**Hand-over note, visit to a float-glass works**

The customer runs its glass lines round the clock, owns the machines and pays for every repair. At the cold end, people still help to take sheets off the roller conveyor and stand them on racks. The works wants a six-axis robot arm with a vacuum gripping frame to do it. Other glassmakers ask for the same, so plan on 300 a year.

What it must do:
- Carry 600 kg, gripping frame included, at 2,832 mm from its upright axis to the wrist centre.
- Handle sheets up to 3.3 by 3.0 m and 10 mm thick, about 250 kg, sometimes damp. Sheet sizes change a few times a year.
- Pick from a conveyor where the glass lies 1.1 m above the floor, on a line about 2.7 m from the arm's axis.
- Reach a rack directly behind it, turning either way, with a loaded half turn in 3.5 s.
- Put sheets down within 1 mm of the same place each time.
- Hold arm and sheet if power or air fails.

What it must fit:
- A foundation 1.4 m square.
- The hall crane: 4.5 t for the whole machine.
- 400 V three-phase and 6 bar air. The control cabinet stands apart.
- A tool face to ISO 9409-1-200-6-M12, because the works has other grippers.

The hall is dry and indoors, with glass dust and splinters. An overrun at the end of the turn must cost a cheap part, not a main one. A failed motor or wrist must be exchangeable where the arm stands.

This is a premium product: lost hours cost the customer more than the purchase. We build heavy robots. At this volume press dies won't pay, and our foundry won't pour very thick lumps.

---

**1. What one sheet asks of six axes**

A sheet of 3.3 × 3.0 × 0.01 m weighs about 250 kg, which leaves 350 kg for the frame. I plan 310 kg. For the wrist I take the full 600 kg: the frame's centre 0.40 m from the wrist centre, and 290 kg of glass at 0.58 m. That is (310 × 0.40 + 290 × 0.58) × 9.81 = 2.9 kN m.

| Axis | Needs | Rated / peak | What limits the rating |
|---|---|---|---|
| J1 | acceleration only | 8.3 / 20.8 kN m | motor: 53 N m × 189, less a sixth |
| J2 | 6.4 kN m with the frame on (estimate) | 8.8 / 22 | reducer |
| J3 | 9.3 kN m at worst (estimate) | 8.8 / 22 | reducer |
| J4, J5 | 2.9 kN m from frame and glass | 3.4 / 6.8 | reducer |
| J6 | 600 kg, 0.13 m off centre: 0.8 kN m | 1.75 / 3.5 | reducer |

**2. Drive the elbow from the shoulder**

A motor and reducer at the elbow would be simplest. Together they weigh about 200 kg, which adds 200 × 9.81 × 1.12 = 2.2 kN m to J2. So both drives sit on the shoulder axis, facing each other. The near one turns the 1,120 mm lower arm. The far one turns a crank, and a rod of the same 1,120 mm passes its motion to the elbow. The price is that J2 + J3 must stay between -40° and 71°, or the parallelogram folds or opens too far. At 71° the wrist still reaches 2,833 mm.

The crank's tail carries a counterweight of about 290 kg at 1.04 m, which takes 3.0 kN m off J3. It is too thick to cast, so it is stacked from flame-cut slabs.

**3. Springs carry what J2 can't**

At full reach J2 would hold (600 + 340) × 9.81 × 1.12 = 10.3 kN m before the lower arm's own weight, against 8.8 rated. The lower arm adds about 1.5. Iron that brings this down to 6.4 kN m would weigh (10.3 + 1.5 - 6.4) / 9.81 = 0.55 t at 1 m, all of it swung by J1. Two spring cylinders weigh about 300 kg. They pull from the elbow axis to pins above the shoulder, with 28 kN each at full reach: 2 × 28 × 0.30 m = 17 kN m. Each holds two nested springs. With no gripper on, they overpull J2 there by about 17 - 3.7 - 1.5 - 1.8 (their own weight) = 10 kN m. That is above its rating, so the bare arm may only pass through full reach.

One shaft through the elbow carries both pulls, so they bend the shaft and don't spread the cast fork. Its highest bending stress is at the 40 mm bearing seat: 28,000 × 22 / 6,280 = 98 MPa. It swings by ±35 MPa; tripled for the notch at the shoulder that is ±105, against about 300 that 42CrMo4 bears endlessly.

**4. Tie the two shoulder drives together**

The rod's pull and the arm's thrust would twist the turret's cheeks apart. A pin on the lower arm therefore runs in a spherical roller bearing inside the crank, where the two forces meet. Only the near reducer sets the axis. The pin is trued by dial gauge, the far plate has play in its ring until it is screwed down, and the bearing's outer ring can slide.

**5. A full turn that ends on a cheap part**

The turret's dog is 110 mm wide at radius 342, or 18°. Against a fixed post, the turn would end short of 180°. The dog instead pushes a swinging stop round a track until it lies on a steel tube, at 182° either way. In an overrun the tube folds: 187 kN × 60 mm = 11.2 kJ, against about 10.8 kJ in the loaded arm. Both figures are estimates, and until it is cut the motor can add 20.8 kN m × 0.18 rad = 3.7 kJ. Before release the tube must be made to take 10.8 + 3.7 = 14.5 kJ. Four urethane buffers guard J2 and the crank, and two guard the rod.

**6. Wrist motors behind the elbow**

Three motors in the wrist would put 47 kg at the far end of J3, which has nothing to spare. They sit behind the elbow, where they help to balance the forearm. Three concentric shafts run forward: a 60 mm tube, a 40 mm tube and a 20 mm bar. Bevel gears take the inner two round the wrist.

**7. Hold a damp sheet upright**

A 150 mm cup at 60 kPa pulls 1.06 kN. There are 28, fed by two ejector banks of 14. If one bank is lost, 14 × 1.06 × 0.2 (damp friction) = 3.0 kN still exceeds the 2.45 kN of an upright sheet at rest, as long as one bank lies above the other. That is only 1.2 times the weight, where vacuum lifting asks for 2, and the half turn takes its share too. Before release the frame needs a hold that works without vacuum and clears rollers and rack, within the 40 kg still free and tried on a damp sheet. Check valves keep the vacuum when air or power fails.

A welded frame would fix the cups' places for good. Slotted aluminium profiles let them move when sheet sizes change. Each cup slides 30 mm against 15 to 59 N, and the edge sensors stay 28 mm off the glass with the cups pushed right in.

**8. Cables through a turning base**

The bundles hang in a 1.57 m loop and rise through the hollow J1 reducer. Half a turn over 760 mm twists them 237° a metre, so power runs in loose fine-stranded cores. The loop hangs 432 mm below the base, so the arm stands on a 500 mm riser with a covered hand hole. From the turret on, air and fieldbus run outside in a conduit, with a sprung retractor of 200 mm stroke on the forearm.

**Making it, 300 a year**
- *Base, turret, shoulder plates, arms, crank, rod, elbow and wrist housings:* ductile iron, sand-cast. Patterns pay at this volume. The shapes need draft, rounded corners and room for cores. The base must also take the stop's blow without cracking.
- *Riser:* S235 plate, cut, rolled and welded. Its seat is faced afterwards, because welding warps it.
- *Pins and elbow shaft:* 42CrMo4, turned and ground at the seats.
- *Spur gears:* hobbed and hardened, with ground bores.
- *Frame:* 6063 profiles sawn to length. Deck and dress tray are 6061 plate.
- *Adapter, riser and hand covers, slabs, brackets:* cut from S235 plate.
- *Bought:* six servo motors with brakes and encoders, six cycloidal reducers, bevel gears, bearings, seals, and the vacuum and electrical units.

**Assembly**
1. Weld and anchor the riser. Build base, J1 reducer and turret as one unit and bolt it on with eight M20.
2. Hang the lower arm and fit the near reducer. True the shoulder pin, slide on the crank and fit the far reducer.
3. Push the elbow shaft through, shim and tighten. Add rod and counterweight.
4. Fit forearm, shafts and wrist motors, then the balancers, closed in a press.
5. Slide on the wrist, built whole on a bench.
6. Build the frame on a bench, lay its tubes in open ducts, snap on the lids and bolt it up. Dress the hoses.

**Service**

Each motor comes off with four screws and brings its pinion or input gear along. Its brake leaves with it, so the arm is slung or propped first. A sling doesn't keep the balancers from throwing the lower arm up, so before release that arm needs a lock that holds it both ways, in whatever pose it stopped, while J2's motor is off. Still to be worked out is where it grips turret and arm, against the balancers' 10 kN m. Twenty M10 screws free the wrist, whose couplings slide off feather keys. The encoder cells are changed with the controller on, or the counts are lost.

**Check against the brief**
The model still lacks seven things needed before release: the frame's hold, the lower arm's lock, the extra weight on the crank's tail with room for it to swing, a stronger crush tube, larger eye bolts, wipers, and closer gear meshes.
- *Reach 2,832 mm:* met, 2,833.
- *600 kg:* missed on J3's continuous rating. It holds about 9.3 kN m with the forearm dipped, against 8.8 rated and 22 peak. Such poses are allowed in passing only. Before release the crank's tail needs about 160 kg more, with room for it through the whole swing. In the dipped pose it acts at about 0.9 m: 160 × 9.81 × 0.9 = 1.4 kN m, which leaves 7.9 on J3, a tenth under its rating.
- *250 kg sheet:* to be weighed on the first frame. The planned 310 kg and 40 kg for the hold use up all 350.
- *Conveyor:* met. With J2 at 61°, J3 at -25° and J5 at 65° the flange looks straight down, 2.66 m out, and the cups meet glass at 1.08 to 1.11 m, depending on how far they are pushed in.
- *Half turn either way:* met. *In 3.5 s:* to be tested. 180/80 s plus a ramp of 0.74 s gives 3.0 s.
- *1 mm:* to be tested. J1's gear mesh adds 0.24/180/42 × 2,832 = 0.09 mm. J6's last two gear meshes can add 2 × 0.12/64/21 × 2,230 = 0.4 mm at a sheet's corner. Its two bevel pairs, drawn with 0.06 modules of play too, can add 2 × 0.15/27.5/56 × 2,230 = 0.4 mm. That makes 0.9 mm before the play of the other meshes and the reducers, and no encoder sits on an output, so the meshes must first be set closer.
- *Power or air failure:* not shown for the arm. Every motor has a brake, but the maker must still state its holding torque: J2's needs 10,000/220 = 45 N m. Missed for the sheet: check valves are fitted, but with one bank lost the vacuum holds a damp sheet with only 1.2 times its weight, and the frame's hold has still to be worked out. How long the vacuum holds is to be tested.
- *Foundation:* met, 1.2 m square.
- *4.5 t:* to be weighed. 3.61 t is planned, and as drawn it comes to about 4.0 t (estimate). With 160 kg more on the crank and 40 kg for the frame's hold, that becomes 4.2 t. Of four slings on a stiff load, two may bear it all. The base's M20 eye bolts then carry only 2 × 0.86 = 1.7 t at 45°, so they must become M30, which carry 2 × 2.3 = 4.6 t.
- *Supplies and tool face:* met for 400 V by the motors, and for the face by six M12 on 200 mm round a 125 mm pilot. The air pressure left after 10 m of 12 mm hose has still to be worked out.
- *Overrun:* not met by the tube as drawn; the stronger one is to be tested by folding.
- *Motor or wrist exchanged in place:* met by the layout, but missed for J2's motor, as nothing yet locks the arm. The hours are to be tested.
- *J1 bearing:* the payload alone tilts it with 600 × 9.81 × 2.83 = 16.7 kN m, plus the 2.9 kN m at the wrist. The reducer's maker must confirm this.
- *Glass dust:* missed at the balancers' pull rods and the cup stems, which run in bare bushes and need wipers.
- *Round the clock:* not shown. The life of reducers, bearings, gears and balancer springs must be worked out for the works' cycle.
- *Cost:* not costed.

design.py (build123d, millimetres) builds the pieces and their assembly, and ends with product, the parts list, where each made piece names the folder of its shop programs. Its other words: bodies: what moves as one, the first standing still; joins: how the copies of a body hold; joints: a tree, each at 0 in the pose drawn; stops: copies that meet at the end of a range; loops: pins that close a linkage; couples: gears, screws, belts and cables; followers: pushed along until they touch; springs: their two ends; order: each copy with the way it comes from, and how far; show: about six seconds of the product at work; stands: false if it is held, hung or bolted down; mounted: what a wall, door or bench holds; yearly: how many are made in a year; spec: the ratings, loads, sizes and flows of such a product; drives: what moves each axis; tools: tool points with their payload; harnesses: wires and cables with their ends, holds and runs, cut to length; tolerances: datums, sizes and fits that matter, by piece. Part 1 of 5:

FILE: design.py
"""Six-axis parallel-link robot, 600 kg at 2832 mm, on a riser, with a vacuum frame for float glass."""
import functools
import math
from collections import defaultdict, namedtuple

from build123d import *


# ---------------------------------------------------------------- how features are written down
# An outline is a belt round circles (x, y, r), anticlockwise: r < 0 is a hollow, r = 0 a sharp corner.
# A cut goes into the face whose place is "at" (z points out of the metal), once at each spot.
HERE, FLIP, MIDDLE = Location(), Rot(180, 0, 0), ((0, 0),)
WAYS = {"+X": (1, 0, 0), "-X": (-1, 0, 0), "+Y": (0, 1, 0), "-Y": (0, -1, 0), "+Z": (0, 0, 1), "-Z": (0, 0, -1)}
PITCH = {3: 0.5, 4: 0.7, 5: 0.8, 6: 1, 8: 1.25, 10: 1.5, 12: 1.75, 16: 2, 20: 2.5}
CLEAR = {3: 3.4, 4: 4.5, 5: 5.5, 6: 6.6, 8: 9, 10: 11, 12: 13.5, 16: 17.5, 20: 22}
HEAD = {3: 5.5, 4: 7, 5: 8.5, 6: 10, 8: 13, 10: 16, 12: 18, 16: 24, 20: 30}

Cut = namedtuple("Cut", "kind at d depth spots", defaults=[MIDDLE])
Turned = namedtuple("Turned", "start outer inner edge", defaults=[(), 0.6])  # steps (diameter, up to z)
Plate = namedtuple("Plate", "outline t cuts", defaults=[()])
Strip = namedtuple("Strip", "width t legs angles holes bend", defaults=[1])  # holes: (leg, along, across, d); bend: inside radius in thicknesses
Bar = namedtuple("Bar", "section x0 x1 cuts")
Gear = namedtuple("Gear", "module teeth width")
# A shaft's feather: its front end slides in its mate. Its races: where the needle raceways start and end, inboard of the hubs' seats
Shaft = namedtuple("Shaft", "d bore x0 x1 journals seats key keys grooves feather races", defaults=[(), False, ()])
Bevel = namedtuple("Bevel", "module teeth toe hub_end hub bore")  # toe and hub end are measured from the apex
Motor = namedtuple("Motor", "side length cap pilot circle m shaft reach key")
Reducer = namedtuple("Reducer", "r ring hub bore length case first band disc lobes crank post case_bolts hub_bolts")
Bearing = namedtuple("Bearing", "d outside width inner_width")


class Bolts(namedtuple("Bolts", "at spots m length grip sunk", defaults=[0])):
    """Screws across the joint face "at", with their heads toward its z. All are class 12.9, with medium thread lock."""

    def on(self, place):
        return self._replace(at=place * self.at)

    def through(self):
        top = self.at * Pos(0, 0, self.grip + self.sunk)
        holes = [Cut("drill", top, CLEAR[self.m], self.grip + self.sunk + 1, self.spots)]
        return holes + [Cut("sink", top, HEAD[self.m] + 2, self.sunk, self.spots)] * bool(self.sunk)

    def tapped(self):
        return [Cut("tap", self.at, self.m, self.length - self.grip + 2 * PITCH[self.m], self.spots)]


def facing(way, x=0, y=0, z=0):
    return Location(Plane((x, y, z), (0, 1, 0) if way[1] == "X" else (1, 0, 0), WAYS[way]))


def sides(y, x=0, z=0):
    """The near and the far one of two faces that look along Y."""
    return facing("-Y", x, -y, z), facing("+Y", x, y, z)


def polar(r, angle):
    return r * math.cos(math.radians(angle)), r * math.sin(math.radians(angle))


def ring(r, count, start=0):
    return tuple(polar(r, start + 360 * k / count) for k in range(count))


def clusters(r, step):
    return tuple(polar(r, post + step * k) for post in (0, 120, 240) for k in range(-2, 3))


def grid(xs, ys):
    return tuple((x, y) for x in xs for y in ys)


def oblong(x0, x1, y0, y1, r):
    return (x0 + r, y0 + r, r), (x1 - r, y0 + r, r), (x1 - r, y1 - r, r), (x0 + r, y1 - r, r)


def apart(a, b):
    return a.module * (a.teeth + b.teeth) / 2


def thinning(gear):
    return BACKLASH * gear.module / 2


def plugs(at, spots=MIDDLE, m=10):
    return Bolts(at, spots, m, 12, 0)


def port(plug, depth):
    """A plug's thread, and the way on from it."""
    return [*plug.tapped(), Cut("drill", plug.at, plug.m - PITCH[plug.m], depth, plug.spots)]


def keyway(d, key, top, depth):
    return Cut("keyway", Pos(0, 0, top), (key[0], d / 2 + key[1] - key[2] + 0.3), depth)


def housed(bearing):
    """The bore that grips a bearing's outer ring."""
    return bearing.outside - (1 if bearing in WRIST_BALL_BEARINGS else 3) * TIGHT


def hub_bore(shaft):
    """The bore of a keyed hub that is pressed on a shaft's end; a tube has a needle cup under it."""
    return shaft.d + TIGHT - (TUBE_FIT if shaft.bore else PRESS)


def spigot(d):
    """A spigot that goes into a milled recess of that size at the worst of both tolerances."""
    return d - round(0.12 + d / 2500, 2)


def case_seat(unit, at):
    """The pilot recess and threads that take a reducer's case."""
    return [Cut("seat", at, 2 * (unit.ring + SPIGOT), SPIGOT), *unit.case_bolts.on(at).tapped()]


def hub_seat(unit, at):
    """The pilot recess and holes that take a reducer's carrier."""
    return [Cut("seat", at * Pos(0, 0, unit.length - RECESS) * FLIP, 2 * unit.hub, RECESS), *unit.hub_bolts.on(at).through()]


def cross_holes(y, spots):
    """Holes through both walls of a casting, by which it is screwed to the machine's table."""
    return [Cut("drill", face, CLEAR[6], 62, tuple((x, s * z) for x, z in spots)) for face, s in zip(sides(y), (1, -1))]


def clamp_threads(*faces):
    return [Cut("tap", face, 8, 14) for face in faces]


def motor_bolts(motor):
    return Bolts(HERE, ring(motor.circle / 2, 4, 45), motor.m, {12: 40, 8: 30}[motor.m], 1.5 * motor.m + 2)


def motor_seat(motor, at, wall):
    """The pilot recess, on whose floor the motor squeezes its O-ring, the way for the shaft, and the threads."""
    return [Cut("seat", at, motor.pilot, MOTOR_SEAT), Cut("bore", at * Pos(0, 0, -MOTOR_SEAT), round(motor.pilot) - 20, wall - MOTOR_SEAT + 0.5), *motor_bolts(motor).on(at).tapped()]


def socket_bolts(span):
    return Bolts(HERE, grid((-16, 16), (-span / 2, span / 2)), 4, 8, 4)


def socket_window(span, turn=0):
    return (span - 18, 35, 2) if turn else (35, span - 18, 2)


# ---------------------------------------------------------------- axes and pose
RISER_H = 500
SHOULDER_X, SHOULDER_Z, LOWER_L, ELBOW_RISE, FOREARM_L, FLANGE_L = 410, 940, 1120, 250, 1285, 300
CRANK_X, CRANK_Z = -520, 45
ANCHOR_X, ANCHOR_Z, BALANCER_Y = 72, 295, 400
POSE = {"J1": 22, "J2": 41, "J3": 7, "J4": 23, "J5": 65, "J6": -24}
# J3 is measured from level. The ranges are the bare arm's; the controller also keeps J2 + J3 from -40 to 71 degrees, beyond which the rod meets its buffers.
RANGE = {"J1": (-180, 180), "J2": (-64, 90), "J3": (-130, 30), "J4": (-360, 360), "J5": (-122, 122), "J6": (-360, 360)}

TURRET = Pos(0, 0, RISER_H)
BASE = TURRET * Rot(0, 0, -POSE["J1"])
SHOULDER = TURRET * Pos(SHOULDER_X, 0, SHOULDER_Z)
LOWER = SHOULDER * Rot(0, POSE["J2"] - 90, 0)
CRANK = SHOULDER * Rot(0, -POSE["J3"], 0)
UPPER = Pos((LOWER * Pos(LOWER_L, 0, 0)).position) * Rot(0, -POSE["J3"], 0)
ROD = Pos((CRANK * Pos(CRANK_X, 0, CRANK_Z)).position) * Rot(0, POSE["J2"] - 90, 0)
FORE = UPPER * Pos(0, 0, ELBOW_RISE)
WRIST = FORE * Pos(FOREARM_L, 0, 0) * Rot(POSE["J4"], 0, 0)
TILT = WRIST * Rot(0, POSE["J5"], 0)
TOOL = TILT * Rot(POSE["J6"], 0, 0) * Pos(FLANGE_L, 0, 0) * Rot(0, -90, 0)
PULL = (SHOULDER * Pos(ANCHOR_X, 0, ANCHOR_Z)).position - UPPER.position
BALANCERS = [Location(Plane(UPPER.position + Vector(0, s * BALANCER_Y, 0), (0, s, 0), PULL)) for s in (-1, 1)]

DRAFT, LEAD_IN, SLIP, PRESS, TIGHT, SPIGOT, RECESS, BACKLASH = 1.5, 0.8, 0.04, 0.04, 0.01, 4, 3, 0.06  # backlash: of a mesh, in modules
OVERRUN, BUFFER, LINK_BUFFER, BUFFER_STUD = 1, (80, 60), (50, 20), 16  # degrees from a range's end to its buffer; diameter and height
KEY_6, KEY_8, KEY_10, KEY_L, FEATHER_L = (6, 6, 3.5), (8, 7, 4), (10, 8, 5), 18, 36  # DIN 6885: width, height, depth in the shaft

# ---------------------------------------------------------------- motors, reducers, bearings
MAIN_MOTOR = Motor(174, 370, 60, 114.3, 200, 12, 35, 70, KEY_10)
WRIST_MOTOR = Motor(130, 260, 32, 110, 145, 8, 24, 50, KEY_8)
MOTOR_SPIGOT, MOTOR_SEAT, CORD, MAIN_O_RING, WRIST_O_RING = 5, 7, 2.5, 109, 104  # the cord is squeezed by a fifth
SHAFT_SHOULDER, END_WASHER_T, END_THREAD_L, END_SCREWS = 8, 6, 22, {"J1": 25, "J4": 75, "J5": 50, "J6": 25}  # an M8 in the shaft's end clamps each pinion to the shoulder
END_WASHER = Turned(0, ((44, END_WASHER_T),), ((CLEAR[8], END_WASHER_T),), 0.3)
# Reducers' insides and ratios
J1_REDUCER = Reducer(305, 258, 244, 78, 95, 89, 18, 16, 11, 41, 150, (178, 226, 21), Bolts(HERE, ring(283, 16, 7), 16, 70, 46, 43), Bolts(Pos(0, 0, 95), clusters(200, 8), 16, 50, 28, 8))
MAIN_REDUCER = Reducer(220, 184, 172, 30, 186, 130, 22, 24, 22, 39, 100, (120, 160, 28), Bolts(HERE, ring(203, 16, 11.25), 16, 120, 96, 34), Bolts(Pos(0, 0, 186), clusters(142, 11), 16, 70, 42))
WRIST_REDUCER = Reducer(140, 112, 106, 37, 68, 62, 2, 12, 10, 97, 0, (70, 9), Bolts(HERE, ring(127, 20, 9), 8, 50, 37, 25), Bolts(Pos(0, 0, 68), ring(95, 20, 9), 10, 35, 20))
J6_REDUCER = Reducer(125, 98, 92, 24, 68, 62, 2, 12, 10, 21, 0, (58, 9), Bolts(HERE, ring(112, 6, 30), 10, 60, 36, 26), Bolts(Pos(0, 0, 68), ring(78, 12, 15), 10, 40, 24, 13))
# A draw screw in the motor shaft's end clamps a main reducer's keyed input gear to the shaft's shoulder
DRAW_SCREW = Bolts(facing("-Z", z=-MAIN_MOTOR.reach), MIDDLE, 8, 120, 102, 54)
CAM = 4  # how far an input shaft's cams stand proud, between the carrier's flanges
GREASE_WAYS = polar(145, 60), polar(145, -60)  # inlet and outlet of a main reducer
CENTRE_BEARING, ELBOW_BEARING, ROD_BEARING, EYE_BEARING = Bearing(150, 190, 20, 20), Bearing(90, 140, 32, 32), Bearing(50, 80, 40, 40), Bearing(40, 68, 38, 44)
BEARING_6012, BEARING_6008, BEARING_6004, BEARING_6204 = Bearing(60, 95, 18, 18), Bearing(40, 68, 15, 15), Bearing(20, 42, 12, 12), Bearing(20, 47, 14, 14)
SHOULDER_BEARING, BEARING_6404, NEEDLE_L, THRUST_T = Bearing(100, 150, 50, 50), Bearing(20, 72, 19, 19), 16, 4
# The wrist's ball bearings are 0.01 tight on each ring, which takes 0.015 of their C4 clearance of 0.02 or more
WRIST_BALL_BEARINGS = (BEARING_6012, BEARING_6008, BEARING_6004, BEARING_6204, BEARING_6404)
# Drawn cups take their size from the seat: N6 seats, h6 raceways and lightly pressed hubs over them leave the needles 0.02 to 0.05 of play
CUP_FIT, RACE_FIT, TUBE_FIT = 0.02, 0.01, 0.02
GROOVE_W, CIRCLIP_T, SHIM_T = 1.3, 1.2, 1  # DIN 471 and DIN 988
WASHER_D, WASHER_T = 23, 4  # DIN 6340 for M8
SOCKET_TURNS = {"J1": 270, "J2": 270, "J3": 90, "J4": 0, "J5": 270, "J6": 90}
CENTRE_GEAR, J1_PINION, SHAFT_GEAR, MOTOR_PINION = Gear(4, 90, 30), Gear(4, 20, 34), Gear(3, 51, 22), Gear(3, 21, 24)
SIDE_PINION, IDLER, J6_GEAR = Gear(2, 24, 18), Gear(2, 37, 20), Gear(2, 64, 18)
RATIO = {"J1": 42, "J2": 220, "J3": 220, "J4": WRIST_REDUCER.lobes, "J5": WRIST_REDUCER.lobes, "J6": J6_REDUCER.lobes}

# ---------------------------------------------------------------- riser and base
FOOT_H, DECK_Z, BASE_H, TABLE_Z, PANEL_X, PANEL_Z = 40, 150, 188, 280, -582, 86
J1_AT = facing("-Z", z=TABLE_Z)
BASE_BOLTS = Bolts(HERE, grid((-350, 350), (-275, 275)) + grid((-275, 275), (-350, 350)), 20, 65, FOOT_H - 2, 3)
EYE_SPOTS, BASE_DOWELS = grid((-340, 340), (-340, 340)), ((375, 315), (-375, -315))  # the dowels' holes are reamed through base and riser together
RISER_FOOT = Plate(oblong(-600, 600, -600, 600, 350), 25, [Cut("burn", Pos(0, 0, 25), 750, 25), Cut("drill", Pos(0, 0, 25), 24, 25, ring(600, 4, 28) + ring(600, 4, 62))])
RISER_SEAT = Pos(0, 0, 27)  # faced, tapped and reamed after welding
RISER_TOP = Plate(((0, 0, 560),), RISER_SEAT.position.Z, [Cut("burn", RISER_SEAT, 740, 30), Cut("tap", RISER_SEAT, BASE_BOLTS.m, 33, BASE_BOLTS.spots), Cut("ream", RISER_SEAT, 20, 30, BASE_DOWELS)])
SHELL_R, SHELL_T, SHELL_H = 400, 10, RISER_H - RISER_FOOT.t - RISER_TOP.t
RISER_FLOOR = BASE * Pos(0, 0, RISER_FOOT.t - RISER_H)
# A covered hand hole between two gussets leads to the cables' loop; its widths are angles round the shell
HATCH_TURN, HATCH_HOLE, HATCH_CORNER, HATCH_COVER, HATCH_T = 157.5, (30, 300), 20, (40, 360), 3
HATCH_BOLTS = [Bolts(Rot(0, 0, turn) * facing("+X", SHELL_R), grid((0,), (-140, 140)), 6, 12, HATCH_T) for turn in (-17.5, 17.5)]
HATCH_AT = Rot(0, 0, HATCH_TURN) * Pos(0, 0, SHELL_H / 2)
SHELL_CUTS = [Cut("tap", HATCH_AT * bolts.at, bolts.m, SHELL_T + 3, bolts.spots) for bolts in HATCH_BOLTS]
GUSSET = Plate(oblong(0, 145, 0, SHELL_H, 0), 12)

BASE_FOOT = oblong(-402, 402, -402, 402, 85)
BASE_DRUM, BASE_HOLLOW = (
    tuple((x * c - y * s, x * s + y * c, r) for c, s in ((1, 0), (0, 1), (-1, 0), (0, -1)) for x, y, r in ((a, b, corner), (345, 345, -scallop), (b, a, corner)))
    for a, b, corner, scallop in ((366, 158, 30, 115), (329, 142, 38, 141))
)
BASE_BOX, BASE_TUNNEL = oblong(PANEL_X, -330, -194, 194, 10), oblong(PANEL_X + 24, -250, -165, 165, 20)
BASE_TOP, BASE_BOSS_R, BASE_DISH_R, TUBE_D, TUBE_BORE, TUBE_TOP = 174, 290, 165, 110, 100, 375
# The turret's dog drags a swing stop round the base's boss, on a ring, until it lies flat on a crush tube at 182 degrees either way. In an overrun
# the tube folds against its abutment and stops the loaded arm from full speed at full reach; it is then renewed
DOG_R, DOG_W, DOG_H, DOG_FRONT, SWING, NOSE_TAPER = 342, 110, 72, 400, 15.5, 13.5
TRACK_AT, TRACK_D, TRACK_OUT, NOSE_XS = Pos(0, 0, 170), 560, 314, (312, 367)
NOSE = [(x, x * math.tan(math.radians(NOSE_TAPER)) - DOG_W / 2 / math.cos(math.radians(NOSE_TAPER)), 0) for x in NOSE_XS]
SWING_STOP, SWING_Z = Plate((*[(x, -y, r) for x, y, r in NOSE], *reversed(NOSE)), 100), BASE_TOP + 3  # base and table keep it upright
STOP_RING = Plate(((0, 0, NOSE_XS[0] - 2), (NOSE_XS[0], -24, 0), (NOSE_XS[0], 24, 0)), 20, [Cut("burn", Pos(0, 0, 20), TRACK_D + 0.6, 20)])
CRUSH_TUBE, CRUSH_L = (50, 30, 5, 8), 100  # EN 10210: wide, high, wall, corner radius
CRUSH_PLACES = [Rot(0, 0, 180 + s * (SWING + NOSE_TAPER)) * Pos(340, -s * DOG_W / 2, BASE_TOP + CRUSH_TUBE[1] / 2) * Rot(0, 0, 90 * s) for s in (-1, 1)]
CRUSH_BOLT = Bolts(Pos(CRUSH_L - 16, 0, -CRUSH_TUBE[1] / 2), MIDDLE, 8, 16, CRUSH_TUBE[2], CRUSH_TUBE[1] - CRUSH_TUBE[2])
CRUSH_CUTS = [Cut("drill", side * Pos(CRUSH_BOLT.at.position.X, 0, CRUSH_TUBE[1] / 2), d, CRUSH_TUBE[2] + 2) for side, d in ((HERE, HEAD[8] + 2), (FLIP, CLEAR[8]))]  # they also start the first fold
ABUTMENT = ((3, -24, 3), (74, 8, 6), (74, 36, 6), (3, 24, 3))  # from the tube's end; it backs all four walls, and follows the track
PANEL_AT = Pos(PANEL_X, 0) * Rot(0, DRAFT, 0) * facing("-X", z=PANEL_Z)
PANEL_WINDOW = oblong(-150, 150, -58, 58, 6)
PANEL_T = 4
PANEL_BOLTS = Bolts(HERE, grid((-175, 0, 175), (-70, 70)), 6, 12, PANEL_T)
LOCK_WASHER_T, LUG_T = 0.7, 1
EARTH_SCREW = Bolts(facing("-Z", -490, -120, DECK_Z - 3) * Rot(0, 0, 90), MIDDLE, 6, 12, LOCK_WASHER_T + LUG_T)  # on a spot left bare of paint
EARTH_BAR, EARTH_WAYS, EARTH_WAY_Z, EARTH_BAR_AT = (130, 12, 16), range(45, -46, -10), 8, facing("-Z", -479, 25, DECK_Z - 3) * Rot(0, 0, 180)  # under the tunnel's roof
EARTH_BAR_BOLTS = Bolts(HERE, grid((-58, 58), (0,)), 5, 25, EARTH_BAR[2])
BUNDLES = {"arm": 39, "hoses": 24, "two motors": 25, "one motor": 18, "wrist": 39}  # across, and so the bores of their clamps
BUNDLE_YS, POST_YS = (-60, 30), (-17, 34)  # of the cables and of the hoses, in the base and over the turret
BASE_CLAMPS = [facing("-Z", -315, y, DECK_Z) for y in BUNDLE_YS]
SOCKET_SPANS, SOCKET_H = {"Socket": 70, "Main socket": 130}, 29  # between the screws of heavy-duty housings of sizes 6B and 24B
BASE_SOCKETS = (("Main socket", -126, 0, 0), ("Main socket", -56, 0, 0), ("Socket", 24, -20, 90))  # x, y, turn; all levers swing up or down
TUBE_BOLTS = Bolts(facing("-Z", z=DECK_Z), ring(63, 4, 45), 5, 12, 5)
BASE_CUTS = [
    *hub_seat(J1_REDUCER, J1_AT), Cut("seat", Pos(0, 0, BASE_H - 9), TUBE_D, BASE_H - 8 - DECK_Z), *BASE_BOLTS.through(),
    Cut("tap", Pos(0, 0, FOOT_H), 20, FOOT_H + 6, EYE_SPOTS), *PANEL_BOLTS.on(PANEL_AT).tapped(), *clamp_threads(*BASE_CLAMPS), *EARTH_SCREW.tapped(), *EARTH_BAR_BOLTS.on(EARTH_BAR_AT).tapped(), *TUBE_BOLTS.tapped(),
    *[Cut("drill", PANEL_AT * Pos(x, y), 6, 4, socket_bolts(SOCKET_SPANS[piece]).spots) for piece, x, y, _ in BASE_SOCKETS[:2]],  # room for the tips of the sockets' screws
    Cut("ream", Pos(0, 0, FOOT_H), 20, FOOT_H + 1, BASE_DOWELS),
    *[c for at in CRUSH_PLACES for c in CRUSH_BOLT.on(at).tapped()],
]
CABLE_TUBE = Turned(DECK_Z - TUBE_BOLTS.grip, ((140, DECK_Z), (spigot(TUBE_D), TUBE_TOP)), ((TUBE_BORE, TUBE_TOP),), 1)
TUBE_LINER = Turned(CABLE_TUBE.start - 5, ((TUBE_BORE + 2 * PRESS, TUBE_TOP), (TUBE_D, TUBE_TOP + 8)), ((TUBE_BORE - 7, TUBE_TOP + 8),), 1.2)  # keeps the cables off the steel
BATTERY_X, BOARD_X, UNION_SPOTS, LEAD_SPOT = 118, 110, grid((2, 42), (36,)), (142, -38)
BATTERY_SIZE, BATTERY_BOLTS = (90, 110, 75), Bolts(FLIP, grid((0,), (-45, 45)), 5, 16, PANEL_T)
BOARD_SIZE, BOARD_HOLES, SPACER_L = (70, 50, 1.6), grid((-30, 30), (-20, 20)), 12
PANEL_FACE = Pos(0, 0, PANEL_T)
CONNECTOR_PANEL = Plate(oblong(-184, 184, -79, 79, 6), PANEL_T, [
    Cut("burn", PANEL_FACE, CLEAR[6], PANEL_T, PANEL_BOLTS.spots), Cut("burn", PANEL_FACE, 12, PANEL_T, (LEAD_SPOT,)), Cut("burn", PANEL_FACE, 16.5, PANEL_T, UNION_SPOTS),
    *[c for piece, x, y, turn in BASE_SOCKETS for c in (Cut("burn", PANEL_FACE, socket_window(SOCKET_SPANS[piece], turn), PANEL_T, ((x, y),)), *socket_bolts(SOCKET_SPANS[piece]).on(Pos(x, y, PANEL_T) * Rot(0, 0, turn)).tapped())],
    Cut("burn", PANEL_FACE, CLEAR[5], PANEL_T, tuple((BATTERY_X + x, y) for x, y in BATTERY_BOLTS.spots)), Cut("tap", PANEL_FACE, 3, PANEL_T + 1, tuple((BOARD_X + x, y) for x, y in BOARD_HOLES)),
])

# ---------------------------------------------------------------- turret
CHEEK_IN, CHEEK_Y, RING_R, LIP_Y, RING_BORE = 308, 350, 340, 250, 450
RING_BORES = RING_BORE, RING_BORE + 1.5  # the near one centres its plate; the far plate floats until it is screwed down
TABLE = ((0, TABLE_Z, 0), (370, TABLE_Z, 0), (360, 304, 10), (296, 308, 20), (232, 345, -15), (196, 331, 15), (128, 358, -10), (106, 354, 8), (0, 365, 0))
GEAR_ROOM_R, GEAR_ROOM_Z = 196, 324
CHEEK = ((-50, 322, 12), (320, 345, 35), (SHOULDER_X, SHOULDER_Z, RING_R), (90, 1130, -30), (22, 1058, 18), (22, 1010, 16), (20, 925, -40), (-120, 560, -180))
CHEEK_POCKETS = (((318, 425, 12), (478, 580, 12), (318, 596, 12)), ((50, 1015, 6), (62, 985, 6), (72, 1050, 6)))
FRONT_WEB = ((296, 316, 10), (322, 335, 20), (600, 630, 8), (600, 644, 8), (528, 644, 8), (528, 625, 8), (520, 590, -12))
BETWEEN_CHEEKS = ((-70, 330, 40), (340, 330, 40), (SHOULDER_X, SHOULDER_Z, RING_R + 40), (-30, 1100, 30))
J1_MOTOR_ANGLE, J1_PAD_Z = 244, 364
J1_MOTOR_AT = Pos(*polar(apart(CENTRE_GEAR, J1_PINION), J1_MOTOR_ANGLE), J1_PAD_Z)
RING_FACES, ANCHOR_FACES = sides(CHEEK_Y, SHOULDER_X, SHOULDER_Z), sides(CHEEK_Y, SHOULDER_X + ANCHOR_X, SHOULDER_Z + ANCHOR_Z)
PLATE_BOLTS = Bolts(HERE, ring(247, 18, 10), 16, 35, 12, 12)
FORK_PLUGS = [Bolts(face, grid((-30, 0, 30), (0,)), 16, 20, 0) for x, z in ((115, 595), (440, 622)) for face in sides(CHEEK_Y - 6, x, z)]
J2_STOPS = [Pos(565, y, 650) for y in (-150, 150)]
# Behind the web, a horn on each hub meets a buffer: the lower arm's when it leans back, the crank's when the forearm rises
HORN_STOP_X, HORN_STOP_Z = 516, 608
HORN_STOPS = [facing("-X", HORN_STOP_X, y, HORN_STOP_Z) for y in (-120, 65)]
ANCHOR_D, ANCHOR_SEAT, ANCHOR_BOSS_R = 50, 92, 50
EAR_SPOTS = (686, 724), (708, 756)
CHEEK_PLUGS = [plugs(face, tuple((x, s * z) for x, z in ((10, 372), (75, 372), *EAR_SPOTS)), 12) for face, s in zip(sides(CHEEK_Y - 3), (1, -1))]
CABLE_POST, POST_CLAMPS = oblong(80, 102, -40, 56, 8), [facing("-X", 80, y, 440) for y in POST_YS]  # holds both bundles over the tube
MAST_PADS = [Pos(-216, y, 338) for y in (-242, 242)]
MAST_BOLTS = Bolts(HERE, grid((0,), (-15, 15)), 8, 25, 10)
J1_PLUGS = plugs(Pos(0, 0, 344), ((120, -105), (-120, 105)))  # grease inlet and outlet
CHEEK_CLAMPS, WEB_CLAMP = sides(CHEEK_Y - 3, 110, 700), facing("-X", 520, 0, 635)
# Two dowels take the blow on the dog. Its screws go into a lug outside the table, and are reached from below with the dog over a scallop of the base
DOG_LUG, DOG_LUG_H = oblong(325, DOG_FRONT + 4, -DOG_W / 2, DOG_W / 2, 8), 45
DOG_BOLTS = Bolts(facing("-Z", DOG_FRONT - 16, 0, TABLE_Z), grid((0,), (-28, 28)), 16, 80, DOG_H - 18, 18)
DOG_DOWELS, DOG_DOWEL = grid((DOG_R,), (-28, 28)), (20, 40)  # diameter, length
TABLE_HOLES = Cut("drill", J1_AT, CLEAR[6], 50, grid((-330,), (-110, 110)) + grid((-295,), (-180, 180)) + grid((-125,), (-328, 328)))  # they hold it on the table
CHEEK_HOLES = cross_holes(CHEEK_Y, ((330, 460), (440, 572), (61, 1016), (125, 400), (200, 500), (250, 400)))
TURRET_CUTS = [
    *case_seat(J1_REDUCER, J1_AT), Cut("seat", facing("-Z", z=GEAR_ROOM_Z), housed(CENTRE_BEARING), 21), Cut("seat", facing("-Z", z=GEAR_ROOM_Z + 21), 140, 21), *DOG_BOLTS.tapped(),
    Cut("ream", J1_AT, DOG_DOWEL[0], DOG_DOWEL[1] / 2 + 2, DOG_DOWELS),
    *motor_seat(MAIN_MOTOR, J1_MOTOR_AT, J1_PAD_Z - TABLE_Z - SPIGOT), Cut("bore", J1_PLUGS.at * Pos(0, 0, 6), 30, 6, J1_PLUGS.spots), Cut("tap", J1_PLUGS.at, 10, 24, J1_PLUGS.spots),
    *clamp_threads(WEB_CLAMP, *CHEEK_CLAMPS, *POST_CLAMPS, *[facing("-Y", x, 3 - CHEEK_Y, z) for x, z in ((194, 462), (218, 462), (166, 490), (246, 490))]),
    *[c for face in MAST_PADS for c in MAST_BOLTS.on(face).tapped()], *[c for plug in CHEEK_PLUGS for c in plug.tapped()],
    *[c for face, d in zip(RING_FACES, RING_BORES) for c in (Cut("seat", face, d, 28), *PLATE_BOLTS.on(face).tapped())], *[Cut("seat", face, ANCHOR_D, ANCHOR_SEAT + 1) for face in ANCHOR_FACES],
    *[c for plug in FORK_PLUGS for c in (Cut("slot", plug.at * Pos(0, 0, 7), (88, 28, 14), 7), *plug.tapped())],
    *[Cut("sink", stop * Pos(0, 0, 3), BUFFER[0] + 4, 3) for stop in J2_STOPS], *[Cut("tap", stop, 12, BUFFER_STUD + 4) for stop in J2_STOPS + HORN_STOPS],
]
DOG_AT = facing("+Y", DOG_R, -DOG_W / 2, TABLE_Z)
STOP_DOG = Plate(((-27, 0, 0), (DOG_FRONT - DOG_R, 0, 0), (DOG_FRONT - DOG_R + 10, DOG_H - 22, -10), (105, DOG_H - 12, 0), (105, DOG_H, 0), (-27, DOG_H, 0)), DOG_W,
                 [*DOG_BOLTS.on(DOG_AT.inverse()).through(), Cut("ream", DOG_AT.inverse() * J1_AT * FLIP, DOG_DOWEL[0], DOG_DOWEL[1] / 2 + 2, DOG_DOWELS)])
MAST, MAST_CLAMP_XS = Strip(60, MAST_BOLTS.grip, (38, 342), (90,), (), 1.6), (52, 312)
MAST_FOOT = Pos(20, 0)

HUB_IN, HUB_Y, HUB_R, RELIEF_R = 35, 140, 236, 257
HUB_FACES = sides(HUB_Y)
PLATE_SPIGOT, PLATE_FACE = CHEEK_Y - HUB_Y - MAIN_REDUCER.length, MAIN_REDUCER.hub_bolts.grip
SHOULDER_PLATE = ((0, -RECESS, 0), (spigot(RING_BORE) / 2, -RECESS, 0), (spigot(RING_BORE) / 2, PLATE_SPIGOT, 0), (271, PLATE_SPIGOT, 0), (265, 43, 5), (226, 43, 5), (205, 41, -6), (176, 40, -5), (168, PLATE_FACE, 0), (0, PLATE_FACE, 0))
PLATE_PLUGS = plugs(Pos(0, 0, PLATE_FACE), GREASE_WAYS)
SHOULDER_PLATE_CUTS = [
    *hub_seat(MAIN_REDUCER, Pos(0, 0, -MAIN_REDUCER.length)), *PLATE_BOLTS.on(Pos(0, 0, PLATE_SPIGOT)).through(),
    *motor_seat(MAIN_MOTOR, Pos(0, 0, PLATE_FACE), PLATE_FACE), *port(PLATE_PLUGS, PLATE_FACE + 1), Cut("tap", Pos(0, 0, 48), 10, 28, ring(247, 2)),  # jacking threads
]

# ---------------------------------------------------------------- lower arm, crank, rod; rows are (x, y0, y1, z0, z1, corner radius)
ARM_ROWS = ((150, -232, 232, -228, 222, 45), (344, -222, 222, -222, 210, 55), (538, -205, 205, -206, 190, 60), (732, -215, 215, -183, 160, 55), (926, -238, 238, -148, 128, 40), (LOWER_L, -243, 243, -100, 100, 25))
ARM_ROOM = ((165, -210, 210, -207, 200, 28), (380, -200, 200, -202, 188, 40), (520, -189, 189, -191, 175, 45), (660, -191, 191, -175, 154, 43), (800, -203, 203, -154, 131, 37), (940, -212, 212, -120, 101, 26))
FORK_Y, EAR_Y, EAR_R, EAR_BORE = 162, 250, 110, 105
EAR_ROOM, EAR_IN = ((900, -10, 112), (LOWER_L, 0, 85)), 198
FORK_GAP = ((675, 259, 60), (935, -211, 60), (1260, -150, 60), (1260, 150, 60))
FORK_ROOT_R, OPENING_R = 45, 12  # cast radii at the root of the prongs and in the corners of the openings
# Openings in the arm's back, (outline, y0, y1): for the elbow's tail at full reach, and for the crank when the arm is folded
ARM_OPENINGS = ((oblong(480, 760, 128, 250, 25), -178, 120), (((135, 190, 20), (328, 190, 20), (378, 250, 20), (135, 250, 20)), -108, 116))
# Inside, a rib and two curved walls carry the box onto the hub, and a bridge ties its back; the crank folds in among them
ARM_HUB = ((0, 0, HUB_R), (160, -200, 20), (160, 194, 20))
ARM_RIB, RIB_T = ((150, -260, 0), (480, -260, 0), (480, -195, 0), (380, -70, -40), (380, 45, -40), (470, 165, 0), (470, 260, 0), (150, 260, 0)), 30
ARM_BRIDGE, ARM_GUSSET = oblong(300, 490, 160, 260, 15), ((30, -45, 0), (165, -45, 0), (165, 28, 0), (149, 28, 0), (90, 26, -57))
GUSSET_SPAN = Pos(0, 0, -224), 32
CRANK_WAY = ((255, 60, 15), (385, 235, 15), (130, 235, 15), (130, 150, 15))
MARK_PAD, MARK_PAD_AT = oblong(325, 380, -190, -130, 8), facing("-Y", y=-200)
ARM_THREADS = [facing("-Y", x, -y, z) for x, y, z in ((400, 219, -130), (400, 219, -155), (490, 211, -105), (490, 211, -145))]  # for the user's clamps
OPEN_STOP, FOLD_STOP = Pos(440, 0, 193), Pos(-938, 186) * Rot(0, 0, -39) * facing("+Y")  # the rod's buffers, on the bridge and on the middle slab
HORN_X = HORN_STOP_X - BUFFER[1] - SHOULDER_X - 10
HORN, HORN_RELIEF = ((-110, -185, 10), (HORN_X - 24, -360, 10), (HORN_X, -360, 10), (HORN_X, -200, 10)), ((-125, -222, 10), (-30, -385, 10), (65, -385, 10), (65, -260, 10))
ARM_HORN_AT, CRANK_HORN_AT = Rot(0, 90 + OVERRUN - RANGE["J2"][0], 0), Rot(0, RANGE["J3"][1] + OVERRUN, 0)
# A pin on the lower arm runs in a bearing in the crank, so that the rod's pull and the arm's thrust meet there and don't twist the cheeks
# Only the near reducer sets the axis. The pin and the crank are trued to their reducers by dial gauge before their screws are tightened, the far plate has
# play in its ring so that this bearing centres it, and the bearing's outer ring slides in the crank and takes up the errors of length
PIN_SEAT_Y, PIN_BOSS_R, CRANK_BOSS_R, PIN_PLAY, END_FLOAT = -61, 118, 100, 0.6, 3
SHOULDER_PIN_AT, CRANK_SEAT_AT = facing("+Y", y=PIN_SEAT_Y), facing("-Y", y=HUB_IN)
PIN_END = HUB_IN - PIN_SEAT_Y + SHOULDER_BEARING.width
SHOULDER_PIN = Turned(-8, ((SHOULDER_BEARING.d - PIN_PLAY, 0), (226, -HUB_IN - PIN_SEAT_Y), (112, HUB_IN - PIN_SEAT_Y), (SHOULDER_BEARING.d + 3 * TIGHT, PIN_END)), (), 1)
PIN_SEAT, SHOULDER_PIN_BOLTS = Cut("seat", SHOULDER_PIN_AT, SHOULDER_BEARING.d, 10), Bolts(HERE, ring(95, 16), 12, 35, 13, 13)
EAR_FACES, HAND_FACES = sides(EAR_Y, LOWER_L), sides(217, 520)
HAND_R, HAND_BORE = 95, 130
HAND_BOLTS, TRUNNION_BOLTS = Bolts(HERE, ring(80, 4, 45), 8, 20, 10), Bolts(HERE, ring(68, 6), 10, 30, 11, 11)
ARM_CUTS = [
    *case_seat(MAIN_REDUCER, HUB_FACES[0]), *[c for face in HAND_FACES for c in HAND_BOLTS.on(face).tapped()],
    *[c for face in EAR_FACES for c in (Cut("seat", face, EAR_BORE, EAR_Y - EAR_IN + 1), *TRUNNION_BOLTS.on(face).tapped())],
    PIN_SEAT, *SHOULDER_PIN_BOLTS.on(SHOULDER_PIN_AT).tapped(), Cut("tap", OPEN_STOP, 12, BUFFER_STUD + 4), *clamp_threads(*ARM_THREADS),
]
HAND_COVER = Plate(((0, 0, HAND_R - 3),), HAND_BOLTS.grip, HAND_BOLTS.through() + clamp_threads(Pos(0, 0, HAND_BOLTS.grip)))

WEIGHT_X, FLARE_Y, SLOT_Y, PIN_Y = -900, 256, 46, 100
CRANK_ROWS = ((-150, -98, 120, -150, 165, 20), (-300, -98, 104, -88, 138, 20), (-450, -94, 94, -52, 140, 18), (-600, -94, 94, -52, 160, 16), (-750, -128, 128, -85, 190, 14), (WEIGHT_X, -FLARE_Y - 14, FLARE_Y + 14, -84, 219, 12))
CRANK_SLOT = ((-835, -125, 20), (-320, -150, 20), (-320, 230, 20), (-910, 230, 20), (-910, 190, 20), (-870, 125, -15))
CRANK_POCKET = ((-835, -28, 20), (-755, -28, 20), (-640, 0, 20), (-640, 112, 20), (-835, 150, 20))
NECK_POCKET = ((-400, -10, 20), (-262, -50, 20), (-262, 100, 20), (-400, 95, 20))
PIN_FACES = sides(PIN_Y, CRANK_X, CRANK_Z)
FORK_BORE, ROD_EYE_W, ROD_PIN_BOLTS = 60, 84, Bolts(FLIP, ring(41, 4, 45), 6, 20, 8)
PIN_CUTS = [*[Cut("seat", face, FORK_BORE, PIN_Y - SLOT_Y + 1) for face in PIN_FACES], *ROD_PIN_BOLTS.on(PIN_FACES[1] * FLIP).tapped()]
SLAB_T, SIDE_SLAB_T = 140, 70
SLABS = [facing("-Y", y=SLAB_T * k) for k in (-0.5, 0.5, 1.5)]
SLAB_BOLTS = Bolts(facing("-X", WEIGHT_X, 0, SLAB_T / 2), grid((70, 125), (0,)), 20, 200, 170, 122)
SIDE_BOLTS = Bolts(Pos(0, 0, SLAB_T), ((-1120, 95), (-990, 85), (-985, 15)), 12, 90, SIDE_SLAB_T)
FAR_SIDE_BOLTS = SIDE_BOLTS._replace(at=FLIP, spots=tuple((x, -y) for x, y in SIDE_BOLTS.spots))
LIFT_PLUG = Bolts(facing("+Y", -1030, 222, SLAB_T / 2), MIDDLE, 20, 16, 0)
WEIGHT_SLAB = Plate(((WEIGHT_X, -80, 0), (WEIGHT_X, 215, 0), (-1155, 225, 15), (-1175, 55, 15), (-975, -65, 15)), SLAB_T, [
    *SLAB_BOLTS.through(), *SIDE_BOLTS.tapped(), *FAR_SIDE_BOLTS.tapped(), Cut("sink", LIFT_PLUG.at * Pos(0, 0, 9), 32, 9), *LIFT_PLUG.tapped(),
])
MIDDLE_SLAB = Plate((WEIGHT_SLAB.outline[0], *[(*tuple((FOLD_STOP * Pos(u, 0)).position)[:2], 0) for u in ((WEIGHT_X - FOLD_STOP.position.X) / FOLD_STOP.x_axis.direction.X, -52)], *WEIGHT_SLAB.outline[2:]), SLAB_T,
                    [*SLAB_BOLTS.through(), Cut("tap", Pos(0, 0, SLAB_T / 2) * FOLD_STOP, 12, BUFFER_STUD + 4)])  # its corner is cut back for the buffer
SIDE_SLAB = Plate(((-915, -20, 12), (-915, 160, 12), (-1183, 130, 12), (-1183, 58, 12), (-965, -65, 12)), SIDE_SLAB_T, SIDE_BOLTS._replace(at=HERE).through())
CRANK_HOLES = cross_holes(PIN_Y, grid((-800, -670, -390), (20, 90)))
CRANK_SEAT = Cut("seat", CRANK_SEAT_AT, SHOULDER_BEARING.outside + SLIP, SHOULDER_BEARING.width + END_FLOAT)  # G7
CRANK_CUTS = [*case_seat(MAIN_REDUCER, HUB_FACES[1]), *PIN_CUTS, CRANK_SEAT, *[c for slab in SLABS for c in SLAB_BOLTS.on(slab).tapped()]]

ROD_OUTLINE = ((0, 0, 56), (430, -225, -300), (690, -225, -300), (LOWER_L, 0, 56), (690, -40, 250), (430, -40, 250))
ROD_HALF, ROD_EYE_R, ROD_WEB = 29, 61, 12
ROD_POCKETS = ((175, 58, 20), (330, 116, 19), (480, 142, 0), (640, 142, 0), (790, 116, -19), (945, 58, -20))
ROD_CUTS = [  # two bearings in each eye, with a rib between them
    Cut("bore", Pos(0, 0, ROD_EYE_W / 2), 74, ROD_EYE_W / 2 + 4, grid((0, LOWER_L), (0,))),
    *[Cut("seat", side * Pos(x, 0, ROD_EYE_W / 2), housed(ROD_BEARING), ROD_BEARING.width) for side in (HERE, FLIP) for x in (0, LOWER_L)],
]
ROD_HOLES = Cut("drill", Pos(0, 0, ROD_WEB), CLEAR[6], 2 * ROD_WEB + 1, [(x, y) for x, y, _ in ROD_POCKETS])  # they hold it on the table
CAP_BOLT = Bolts(HERE, MIDDLE, 10, 25, 5, 11)
PIVOT_CAP = Turned(0, ((75, 16),), ((CLEAR[10], 5), (HEAD[10] + 2, 16)))
# The pin's head is screwed to the fork's milled face. A closed sleeve clamps inner rings and spacer to its shoulder, 4 mm clear of the cast slot
ROD_PIN_L, PIN_SHOULDER = 186, PIN_Y - ROD_EYE_W / 2
SLEEVE_FLOOR = ROD_PIN_L + 2
ROD_PIN = Turned(-ROD_PIN_BOLTS.grip, ((98, 0), (FORK_BORE - SLIP, PIN_SHOULDER), (ROD_BEARING.d + TIGHT, ROD_PIN_L)))
ROD_SPACER = Turned(PIN_SHOULDER + ROD_BEARING.width, ((FORK_BORE, PIN_SHOULDER + ROD_EYE_W - ROD_BEARING.width),), ((ROD_BEARING.d + 0.2, PIN_SHOULDER + ROD_EYE_W - ROD_BEARING.width),), 0.3)
ROD_SLEEVE = Turned(PIN_SHOULDER + ROD_EYE_W, ((FORK_BORE - SLIP, SLEEVE_FLOOR + CAP_BOLT.grip + CAP_BOLT.sunk),), ((ROD_BEARING.d + TIGHT + SLIP, SLEEVE_FLOOR),))
ELBOW_HUB_Y, STUB_Y, STUB_END = 155, BALANCER_Y - EYE_BEARING.inner_width / 2, BALANCER_Y + EYE_BEARING.inner_width / 2
# One shaft goes through the elbow and carries both balancers, so that their pull bends the shaft and not the fork. Its nuts clamp the trunnions and the
# cones on a sleeve, which is ground to preload the tapered bearings by 0.05. A shim under each trunnion fills the gap to the ear
TRUNNION_D, TRUNNION_T, TRUNNION_Y, ELBOW_SEAL_W = 165, 22, EAR_Y + SHIM_T, 12
CONE_Y, NUT_Y = ELBOW_HUB_Y - ELBOW_SEAL_W - 1, TRUNNION_Y + TRUNNION_T
TRUNNION_BORE, NUT_M, NUT_PITCH, NUT_D, NUT_T = 85, 80, 2, 105, 18
TRUNNION_SHIM = Plate(((0, 0, TRUNNION_D / 2),), SHIM_T, [Cut("burn", Pos(0, 0, SHIM_T), d, SHIM_T, spots) for d, spots in ((EAR_BORE + 1, MIDDLE), (CLEAR[10], TRUNNION_BOLTS.spots))])
TRUNNION = Turned(CONE_Y - TRUNNION_Y, ((EAR_BORE - SLIP, 0), (TRUNNION_D, TRUNNION_T)), ((TRUNNION_BORE, TRUNNION_T),))
CONE_SLEEVE = Turned(ELBOW_BEARING.width - CONE_Y, ((103, CONE_Y - ELBOW_BEARING.width),), ((ELBOW_BEARING.d + 0.5, CONE_Y - ELBOW_BEARING.width),))
THREAD_YS, RELIEF = (NUT_Y - 7, NUT_Y + NUT_T + 3), (NUT_M - 3, 5)  # relief: diameter, width
ELBOW_STEPS = ((ELBOW_BEARING.d + TIGHT, CONE_Y - 2), (TRUNNION_BORE - SLIP, THREAD_YS[0]), (NUT_M, THREAD_YS[1]), (70, STUB_Y - 8), (48, STUB_Y), (EYE_BEARING.d + TIGHT, STUB_END))  # from the middle outward
ELBOW_SHAFT = Turned(-STUB_END, (*reversed([(d, -y) for (d, _), (_, y) in zip(ELBOW_STEPS[1:], ELBOW_STEPS)]), *ELBOW_STEPS), (), 1)
# Pressed right through its boss, and drawn against its collar by a cap on the inside
ANCHOR_PIN = Turned(2 - ANCHOR_SEAT, ((ANCHOR_D + PRESS + TIGHT, 0), (60, STUB_Y - 4 - CHEEK_Y), (48, STUB_Y - CHEEK_Y), (EYE_BEARING.d + TIGHT, STUB_END - CHEEK_Y)))

# ---------------------------------------------------------------- balancers; z runs from the elbow axis to the anchor pin
CAN_D, CAN_WALL, LUG_L, HEAD_T, CAN_END, END_T, EYE_L = 290, 14, 105, 20, 722, 22, 65
PULL_ROD_D, PULL_ROD_L, BUSH_D = 40, 580, 50
CAN_BORE, CAN_NIPPLE = CAN_D - 2 * CAN_WALL, facing("+Y", y=CAN_D / 2, z=375)
CAN_BOLTS = Bolts(Pos(0, 0, CAN_END), ring((CAN_D - CAN_WALL) / 2, 8), 8, 30, 13, 9)
CAN_CUTS = [*CAN_BOLTS.tapped(), Cut("tap", CAN_NIPPLE, 8, CAN_WALL + 3)]
BREATHER = plugs(Pos(62, 0, CAN_END + END_T), m=12)  # at the can's low end, so that it drains too
CAN_COVER_CUTS = CAN_BOLTS.through() + port(BREATHER, END_T + 6)
CAN_HEAD = Turned(LUG_L - 6, ((CAN_D, LUG_L + HEAD_T), (spigot(CAN_BORE), LUG_L + HEAD_T + 4)), ((CAN_D - 44, LUG_L),), 1.5)
CAN_COVER = Turned(CAN_END - 5, ((spigot(CAN_BORE), CAN_END), (CAN_D + 6, CAN_END + END_T)), ((BUSH_D, CAN_END + END_T),))
ROD_BUSH = Turned(CAN_END - 10, ((BUSH_D + 10, CAN_END - 5), (BUSH_D + PRESS, CAN_END + END_T)), ((PULL_ROD_D + 0.1, CAN_END + END_T),))
# Two nested, shot-peened springs in each can pull 8 kN at least and 28 kN at full reach; the two cans take 4 kN m off J2 as drawn and 17 kN m at full reach
INNER_D, INNER_WIRE, INNER_COILS, INNER_SEAT, PISTON_WEB = 198, 20, 9.5, 10, 20
PISTON = Turned(-20, ((CAN_BORE - 2, 0), (201, INNER_SEAT), (154, PISTON_WEB)), ((HEAD[20] + 2, 0), (CLEAR[20], PISTON_WEB)))
PISTON_VENTS = Cut("drill", Pos(0, 0, PISTON_WEB), 20, PISTON_WEB - PISTON.start + 1, ring(50, 6))  # the air passes freely from side to side
GUIDE_D, GUIDE_Z, GUIDE_W = CAN_BORE - 5, -15, 9.7  # ISO 10766 groove for the ring on which the piston slides
SPRING_D, SPRING_WIRE, SPRING_COILS, SPRING_FREE = 255, 25, 7.5, 680
PISTON_Z = PULL.length - EYE_L - PULL_ROD_L - PISTON_WEB
SPRING_L = CAN_COVER.start - PISTON_Z
EYE_SEAT = Cut("seat", Pos(0, 0, 40), housed(EYE_BEARING), 41)
CAN_LUG = Plate(((-40, -40, 15), (LUG_L, -62, 0), (LUG_L, 62, 0), (-40, 40, 15)), 40, [EYE_SEAT, Cut("tap", FLIP, 8, 14, grid((67,), (-17, 17)))])
# The pull rod is tightened by its flats against the eye's milled face, with thread lock, until the stud pulls 100 kN; the joint never opens
EYE_FACE, EYE_HALF, STUD_L, STUD_IN_EYE = facing("+X", EYE_L, 0, 20), 34, 60, 27
ROD_EYE = Plate(((0, 0, 50), (EYE_L, -EYE_HALF, 0), (EYE_L, EYE_HALF, 0)), 40, [EYE_SEAT, Cut("tap", EYE_FACE, 20, 40)])
PULL_ROD_CUTS = [Cut("tap", FLIP, 20, 36), Cut("tap", Pos(0, 0, PULL_ROD_L), 20, 38)]
ROD_FLATS = [Cut("slot", face * Rot(0, 0, 90), (40, 38, 8), 2) for face in sides(PULL_ROD_D / 2, z=65)]  # 36 across, at the piston's end, which never reaches the bush

# ---------------------------------------------------------------- elbow and forearm
MOTOR_X, JOINT_X, NOSE_X, KEEL_Y, ELBOW_HUB_R = -420, -110, 922, 97, 100
MOTOR_ANGLES = {"J4": 90, "J5": 200, "J6": 340}
GEAR_X = {"J4": -340, "J5": -366, "J6": -392}
MOTOR_SPOTS = {axis: polar(apart(SHAFT_GEAR, MOTOR_PINION), angle) for axis, angle in MOTOR_ANGLES.items()}
MOTOR_FACES = {axis: facing("-X", MOTOR_X, y, ELBOW_RISE + z) for axis, (y, z) in MOTOR_SPOTS.items()}
GEARBOX_ROWS = ((MOTOR_X, 108, 86), (-330, 104, 87), (-240, 62, 103), (-150, 12, 118))  # x, lobe centres' radius, lobe radius
GEARBOX_ROOM = ((MOTOR_X + 22, 106, 66), (-315, 96, 68), (-232, 54, 84), (-150, 10, 92))
KEEL = ((-545, -10, 45), (0, 0, ELBOW_HUB_R - 6), (-95, 118, -20), (-160, 170, 20), (-385, 150, 20), (-430, 133, -15), (-545, 62, 45))
KEEL_ROOM, KEEL_SLOT = ((-385, -105, 25), (-110, -105, 25), (-110, 40, 25), (-170, 100, 25), (-385, 88, 25)), ((-630, -112, 10), (-340, -112, 10), (-360, 50, 30), (-440, 118, -12), (-470, 140, 10), (-630, 140, 10))
JOINT_R, JOINT_BORE = 136, 175
JOINT_AT, BACK_AT = facing("+X", JOINT_X), facing("-X", MOTOR_X, 0, ELBOW_RISE)
JOINT_BOLTS = Bolts(JOINT_AT, ring(121, 12, 15), 12, 45, 26)
# A cap holds the J6 shaft's rear bearing in. The J5 and J6 shafts bear on it through a thrust washer, the J6 gear and a spacer
BACK_WALL, BACK_CAP_BOLTS = 22, Bolts(HERE, ring(28.5, 3, 90), 5, 16, 6)

BEARING_CAP = Turned(BEARING_6004.width - BACK_WALL, ((spigot(BEARING_6004.outside), 0), (69, BACK_CAP_BOLTS.grip)), ((35, BEARING_6004.width - BACK_WALL + 2),))
GEAR_SPACER = Turned(MOTOR_X + BACK_WALL, ((26, GEAR_X["J6"]),), ((20.2, GEAR_X["J6"]),), 0.3)
ELBOW_PANEL_AT = facing("-Y", -430, -PIN_Y, 25)
ELBOW_PANEL_BOLTS = Bolts(ELBOW_PANEL_AT, grid((0,), (-50, 50)), 8, 16, 5)
ELBOW_SOCKET_SPOTS = grid((82, 150), (-20,))  # back to back, so that their levers swing apart
ELBOW_PANEL = Strip(160, ELBOW_PANEL_BOLTS.grip, (28, 42, 180), (90, -90), [(0, 14, y, CLEAR[8]) for _, y in ELBOW_PANEL_BOLTS.spots] + [(2, x, y, socket_window(SOCKET_SPANS["Socket"])) for x, y in ELBOW_SOCKET_SPOTS])
ELBOW_PLUG = plugs(facing("-X", MOTOR_X, 0, ELBOW_RISE - 60))  # grease inlet
SIDE_PLUGS = [plugs(facing("-Y", *at)) for at in ((-320, -186, 244), (-225, -124, 329))]  # outlet and vent
ELBOW_NIPPLE = facing("+X", ELBOW_HUB_R)
KEEL_CLAMP = facing("+Y", -330, KEEL_Y, 30)
KEEL_HOLES = cross_holes(PIN_Y, grid((-290, -200, -120), (-35, 40)))
ELBOW_CUTS = [
    *[Cut("seat", face, housed(ELBOW_BEARING), ELBOW_HUB_Y - CONE_Y + ELBOW_BEARING.width) for face in sides(ELBOW_HUB_Y)], *PIN_CUTS, *ELBOW_PANEL_BOLTS.tapped(), *clamp_threads(KEEL_CLAMP),
    *[c for face in MOTOR_FACES.values() for c in motor_seat(WRIST_MOTOR, face, BACK_WALL + 0.5)], Cut("tap", ELBOW_PLUG.at, 10, 26), *[c for plug in (*SIDE_PLUGS, plugs(ELBOW_NIPPLE, m=8)) for c in port(plug, 55)],
    Cut("seat", BACK_AT, housed(BEARING_6004), BACK_WALL + 1), *BACK_CAP_BOLTS.on(BACK_AT).tapped(), Cut("seat", Pos(0, 0, ELBOW_RISE) * JOINT_AT, JOINT_BORE, 41), *JOINT_BOLTS.on(Pos(0, 0, ELBOW_RISE)).tapped(),
]
J4_AT = facing("+X", NOSE_X)
FOREARM = ((0, JOINT_X - 8, 0), (spigot(JOINT_BORE) / 2, JOINT_X - 8, 0), (spigot(JOINT_BORE) / 2, JOINT_X, 0), (JOINT_R, JOINT_X, 0), (JOINT_R, JOINT_X + JOINT_BOLTS.grip, 0), (109, JOINT_X + JOINT_BOLTS.grip, 0),
           (109, JOINT_X + JOINT_BOLTS.grip + 9, 0), (175, -22, -80), (155, 820, -60), (128, 895, 12), (140, NOSE_X, 0), (0, NOSE_X, 0))
FOREARM_ROOM = ((0, JOINT_X - 70, 0), (43, JOINT_X - 70, 0), (43, JOINT_X + 28, 0), (68, JOINT_X + 43, 15), (143, 822, -60), (104, 885, 0), (104, NOSE_X + 70, 0), (0, NOSE_X + 70, 0))
TRAY_Z, TRAY_T, TRAY_XS, LUG_XS = 108, 10, (20, 330), (570, 730)
TRAY_BOLTS = Bolts(Pos(0, 0, TRAY_Z), grid(TRAY_XS, (-32, 32)), 10, 25, TRAY_T)
GREASE_PLUGS = [plugs(face) for face in sides(118, 855)]
WALL_X, J4_SEAL = (812, 828), (60, 80, 8)  # a wall with a shaft seal closes the J4 reducer's grease room
KEEPER_BOLTS = Bolts(facing("-X", JOINT_X - 8), ring(55.5, 3), 8, 16, WASHER_T)  # their washers hold the J4 shaft's bearing in
FOREARM_CUTS = [
    *case_seat(WRIST_REDUCER, J4_AT), Cut("drill", JOINT_AT * FLIP, CLEAR[12], JOINT_BOLTS.grip + 1, JOINT_BOLTS.spots), Cut("seat", facing("-X", JOINT_X - 8), housed(BEARING_6012), BEARING_6012.width),
    *TRAY_BOLTS.tapped(), Cut("tap", Pos(0, 0, TRAY_Z), 10, 14, grid(LUG_XS, (0,))), *[c for plug in GREASE_PLUGS for c in port(plug, 40)],
    Cut("seat", facing("+X", WALL_X[1]), J4_SEAL[1], J4_SEAL[2]), *KEEPER_BOLTS.tapped(),
]
J4_SHAFT = Shaft(60, 47, GEAR_X["J4"] - 2, NOSE_X + 56, (JOINT_X + 10, WALL_X[0]), NEEDLE_L, KEY_8, (GEAR_X["J4"] + 11, NOSE_X + 20), feather=True)
J5_SHAFT = Shaft(40, 26, GEAR_X["J5"] - 2, NOSE_X + 128, (GEAR_X["J4"] + 20, NOSE_X + 30), NEEDLE_L, KEY_8, (GEAR_X["J5"] + 11, NOSE_X + 92), feather=True, races=(GEAR_X["J5"] + SHAFT_GEAR.width, NOSE_X + 128))
J6_SHAFT = Shaft(20, 0, MOTOR_X + 10, NOSE_X + 172, (GEAR_X["J5"] + 20, NOSE_X + 105), 0, KEY_6, (GEAR_X["J6"] + 11, NOSE_X + 151), feather=True, races=(GEAR_X["J6"] + SHAFT_GEAR.width, NOSE_X + 172))
SHAFTS = {"J4": J4_SHAFT, "J5": J5_SHAFT, "J6": J6_SHAFT}
# The wrist has stub shafts of its own. Their couplings slide onto the long shafts' feather keys, so it goes on and comes off whole
STUBS = {
    "J5": Shaft(40, 26, NOSE_X + 202, FOREARM_L - 50, (NOSE_X + 244, FOREARM_L - 91), NEEDLE_L, KEY_8, (NOSE_X + 230, FOREARM_L - 63)),
    "J6": Shaft(20, 0, J6_SHAFT.x1 + 2, FOREARM_L - 20, (NOSE_X + 225, FOREARM_L - 72), 0, KEY_6, (NOSE_X + 186, FOREARM_L - 34), races=(NOSE_X + 198, FOREARM_L - 46)),
}
COUPLINGS = {
    axis: Turned(start, ((outside, finish),), ((STUBS[axis].d + SLIP, STUBS[axis].x0), (hub_bore(STUBS[axis]), finish)))
    for axis, outside, start, finish in (("J5", 56, NOSE_X + 72, STUBS["J5"].journals[0]), ("J6", 34, J5_SHAFT.x1 + 3, STUBS["J5"].x0 - THRUST_T))
}

# ---------------------------------------------------------------- wrist; the origin is the wrist centre
NECK_X, NECK_R, J5_Y, BARREL_R, BARREL_Y = NOSE_X + WRIST_REDUCER.length - FOREARM_L, 67, 50, 110, 95
J5_AT, DOME_AT = facing("-Y", y=-J5_Y), facing("+Y", y=BARREL_Y)
NECK = ((0, NECK_X - RECESS, 0), (134, NECK_X - RECESS, 0), (134, NECK_X + 20, 0), (84, NECK_X + 20, 0), (84, NECK_X + 29, 0), (NECK_R + 25, NECK_X + 57, -25), (NECK_R, -60, 0), (0, -60, 0))
NECK_CORE_R, SLEEVE_D, SLEEVE_L, BEVEL_ROOM_R, WEB_Y = 41, 90, 50, 92, (47, 66)
DOME_BOLTS = Bolts(HERE, ring(78, 4, 45), 8, 70, 58, 17)
